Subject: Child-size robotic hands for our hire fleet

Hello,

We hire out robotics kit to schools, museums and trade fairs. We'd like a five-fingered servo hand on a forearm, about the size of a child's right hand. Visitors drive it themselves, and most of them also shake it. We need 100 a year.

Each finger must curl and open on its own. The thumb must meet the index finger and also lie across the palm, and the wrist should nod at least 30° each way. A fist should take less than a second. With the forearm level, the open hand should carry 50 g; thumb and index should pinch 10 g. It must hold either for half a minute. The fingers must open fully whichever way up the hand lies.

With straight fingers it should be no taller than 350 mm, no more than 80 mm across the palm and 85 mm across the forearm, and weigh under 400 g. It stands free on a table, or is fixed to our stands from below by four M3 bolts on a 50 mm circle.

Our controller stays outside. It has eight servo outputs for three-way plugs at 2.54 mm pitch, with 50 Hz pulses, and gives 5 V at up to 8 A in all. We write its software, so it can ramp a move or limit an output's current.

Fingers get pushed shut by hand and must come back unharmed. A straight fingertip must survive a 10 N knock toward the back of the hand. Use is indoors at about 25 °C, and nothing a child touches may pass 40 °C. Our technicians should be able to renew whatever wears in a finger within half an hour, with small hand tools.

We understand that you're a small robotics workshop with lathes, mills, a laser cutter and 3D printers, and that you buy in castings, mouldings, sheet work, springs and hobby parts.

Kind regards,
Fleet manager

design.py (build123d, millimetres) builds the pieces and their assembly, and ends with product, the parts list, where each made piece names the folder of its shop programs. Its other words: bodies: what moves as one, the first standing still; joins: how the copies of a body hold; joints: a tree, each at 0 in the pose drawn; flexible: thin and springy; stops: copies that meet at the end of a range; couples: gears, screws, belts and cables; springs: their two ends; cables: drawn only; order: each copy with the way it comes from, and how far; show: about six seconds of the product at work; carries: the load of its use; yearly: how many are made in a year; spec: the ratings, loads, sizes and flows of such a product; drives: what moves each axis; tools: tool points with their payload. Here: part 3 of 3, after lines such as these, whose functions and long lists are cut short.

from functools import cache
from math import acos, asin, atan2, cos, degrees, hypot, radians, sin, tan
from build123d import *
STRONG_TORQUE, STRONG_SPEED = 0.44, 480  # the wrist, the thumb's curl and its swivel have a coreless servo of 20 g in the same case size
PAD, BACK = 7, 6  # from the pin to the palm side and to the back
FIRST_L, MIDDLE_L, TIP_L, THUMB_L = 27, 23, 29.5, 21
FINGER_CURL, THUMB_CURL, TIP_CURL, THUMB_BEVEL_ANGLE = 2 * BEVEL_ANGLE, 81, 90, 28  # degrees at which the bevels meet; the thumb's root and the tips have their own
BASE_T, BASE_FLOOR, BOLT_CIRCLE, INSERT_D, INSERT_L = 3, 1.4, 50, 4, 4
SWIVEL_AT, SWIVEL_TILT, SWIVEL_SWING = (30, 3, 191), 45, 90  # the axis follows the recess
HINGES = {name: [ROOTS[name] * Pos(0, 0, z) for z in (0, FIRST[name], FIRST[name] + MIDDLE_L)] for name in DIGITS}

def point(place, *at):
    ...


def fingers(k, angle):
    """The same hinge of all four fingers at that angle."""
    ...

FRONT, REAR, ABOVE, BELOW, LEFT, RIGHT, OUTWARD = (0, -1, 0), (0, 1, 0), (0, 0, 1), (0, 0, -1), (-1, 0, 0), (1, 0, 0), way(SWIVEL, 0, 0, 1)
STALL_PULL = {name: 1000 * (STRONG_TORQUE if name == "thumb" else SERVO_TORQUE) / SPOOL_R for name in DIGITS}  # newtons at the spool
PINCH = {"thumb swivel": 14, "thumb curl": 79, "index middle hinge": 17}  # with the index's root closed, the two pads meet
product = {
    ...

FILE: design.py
    "show": [
        {"move": {"thumb swivel": SWIVEL_SWING, "wrist": -20}, "seconds": 0.7},
        {"move": fingers(0, FINGER_CURL), "seconds": 0.5},
        {"move": {**fingers(1, FINGER_CURL), "wrist": 30}, "seconds": 0.6},
        {"move": fingers(2, 20), "seconds": 0.25},
        {"move": fingers(2, 0), "seconds": 0.25},
        {"move": {**fingers(1, 0), "wrist": 0}, "seconds": 0.5},
        {"move": {**fingers(0, 0), "index curl": FINGER_CURL, "thumb swivel": PINCH["thumb swivel"]}, "seconds": 0.6},
        {"move": {"thumb curl": PINCH["thumb curl"]}, "seconds": 0.5},
        {"move": PINCH, "seconds": 0.6},
        {"move": {"index middle hinge": 0}, "seconds": 0.3},
        {"move": {"index curl": 0, "thumb swivel": 0, "thumb curl": THUMB_CURL}, "seconds": 0.5},
        {"move": {"thumb middle hinge": 70}, "seconds": 0.4},
        {"move": {"thumb middle hinge": 0}, "seconds": 0.3},
        {"move": {"thumb curl": 0}, "seconds": 0.5}],
    # Standing free it tips at 14 degrees as drawn, at 10 with the wrist fully bent and at 7.5 with the load too. The controller ramps the wrist
    # to 150 degrees a second at most, unless the base is bolted down by its inserts.
    "carries": [{"on": ["Palm cover-1"], "newtons": 0.5}],
    "spec": {"grams": 322, "volts": 5, "watts": 38.5, "mates": [["Base disc-1", f"PCD {BOLT_CIRCLE}"]],
             # A knock on a fingertip, the wrist and the swivel at stall, and the side pull of five stalled tendons on their guide.
             "loads": [{"on": "Fingertip-3", "newtons": 10, "way": list(REAR), "at": point(HINGES["middle"][2], 0, -PAD, TIP_L - 8)},
                       {"joint": "wrist", "newton_metres": STRONG_TORQUE}, {"joint": "thumb swivel", "newton_metres": STRONG_TORQUE},
                       {"on": "Tendon guide-1", "newtons": round(0.35 * sum(STALL_PULL.values())), "way": list(RIGHT)}]},
}
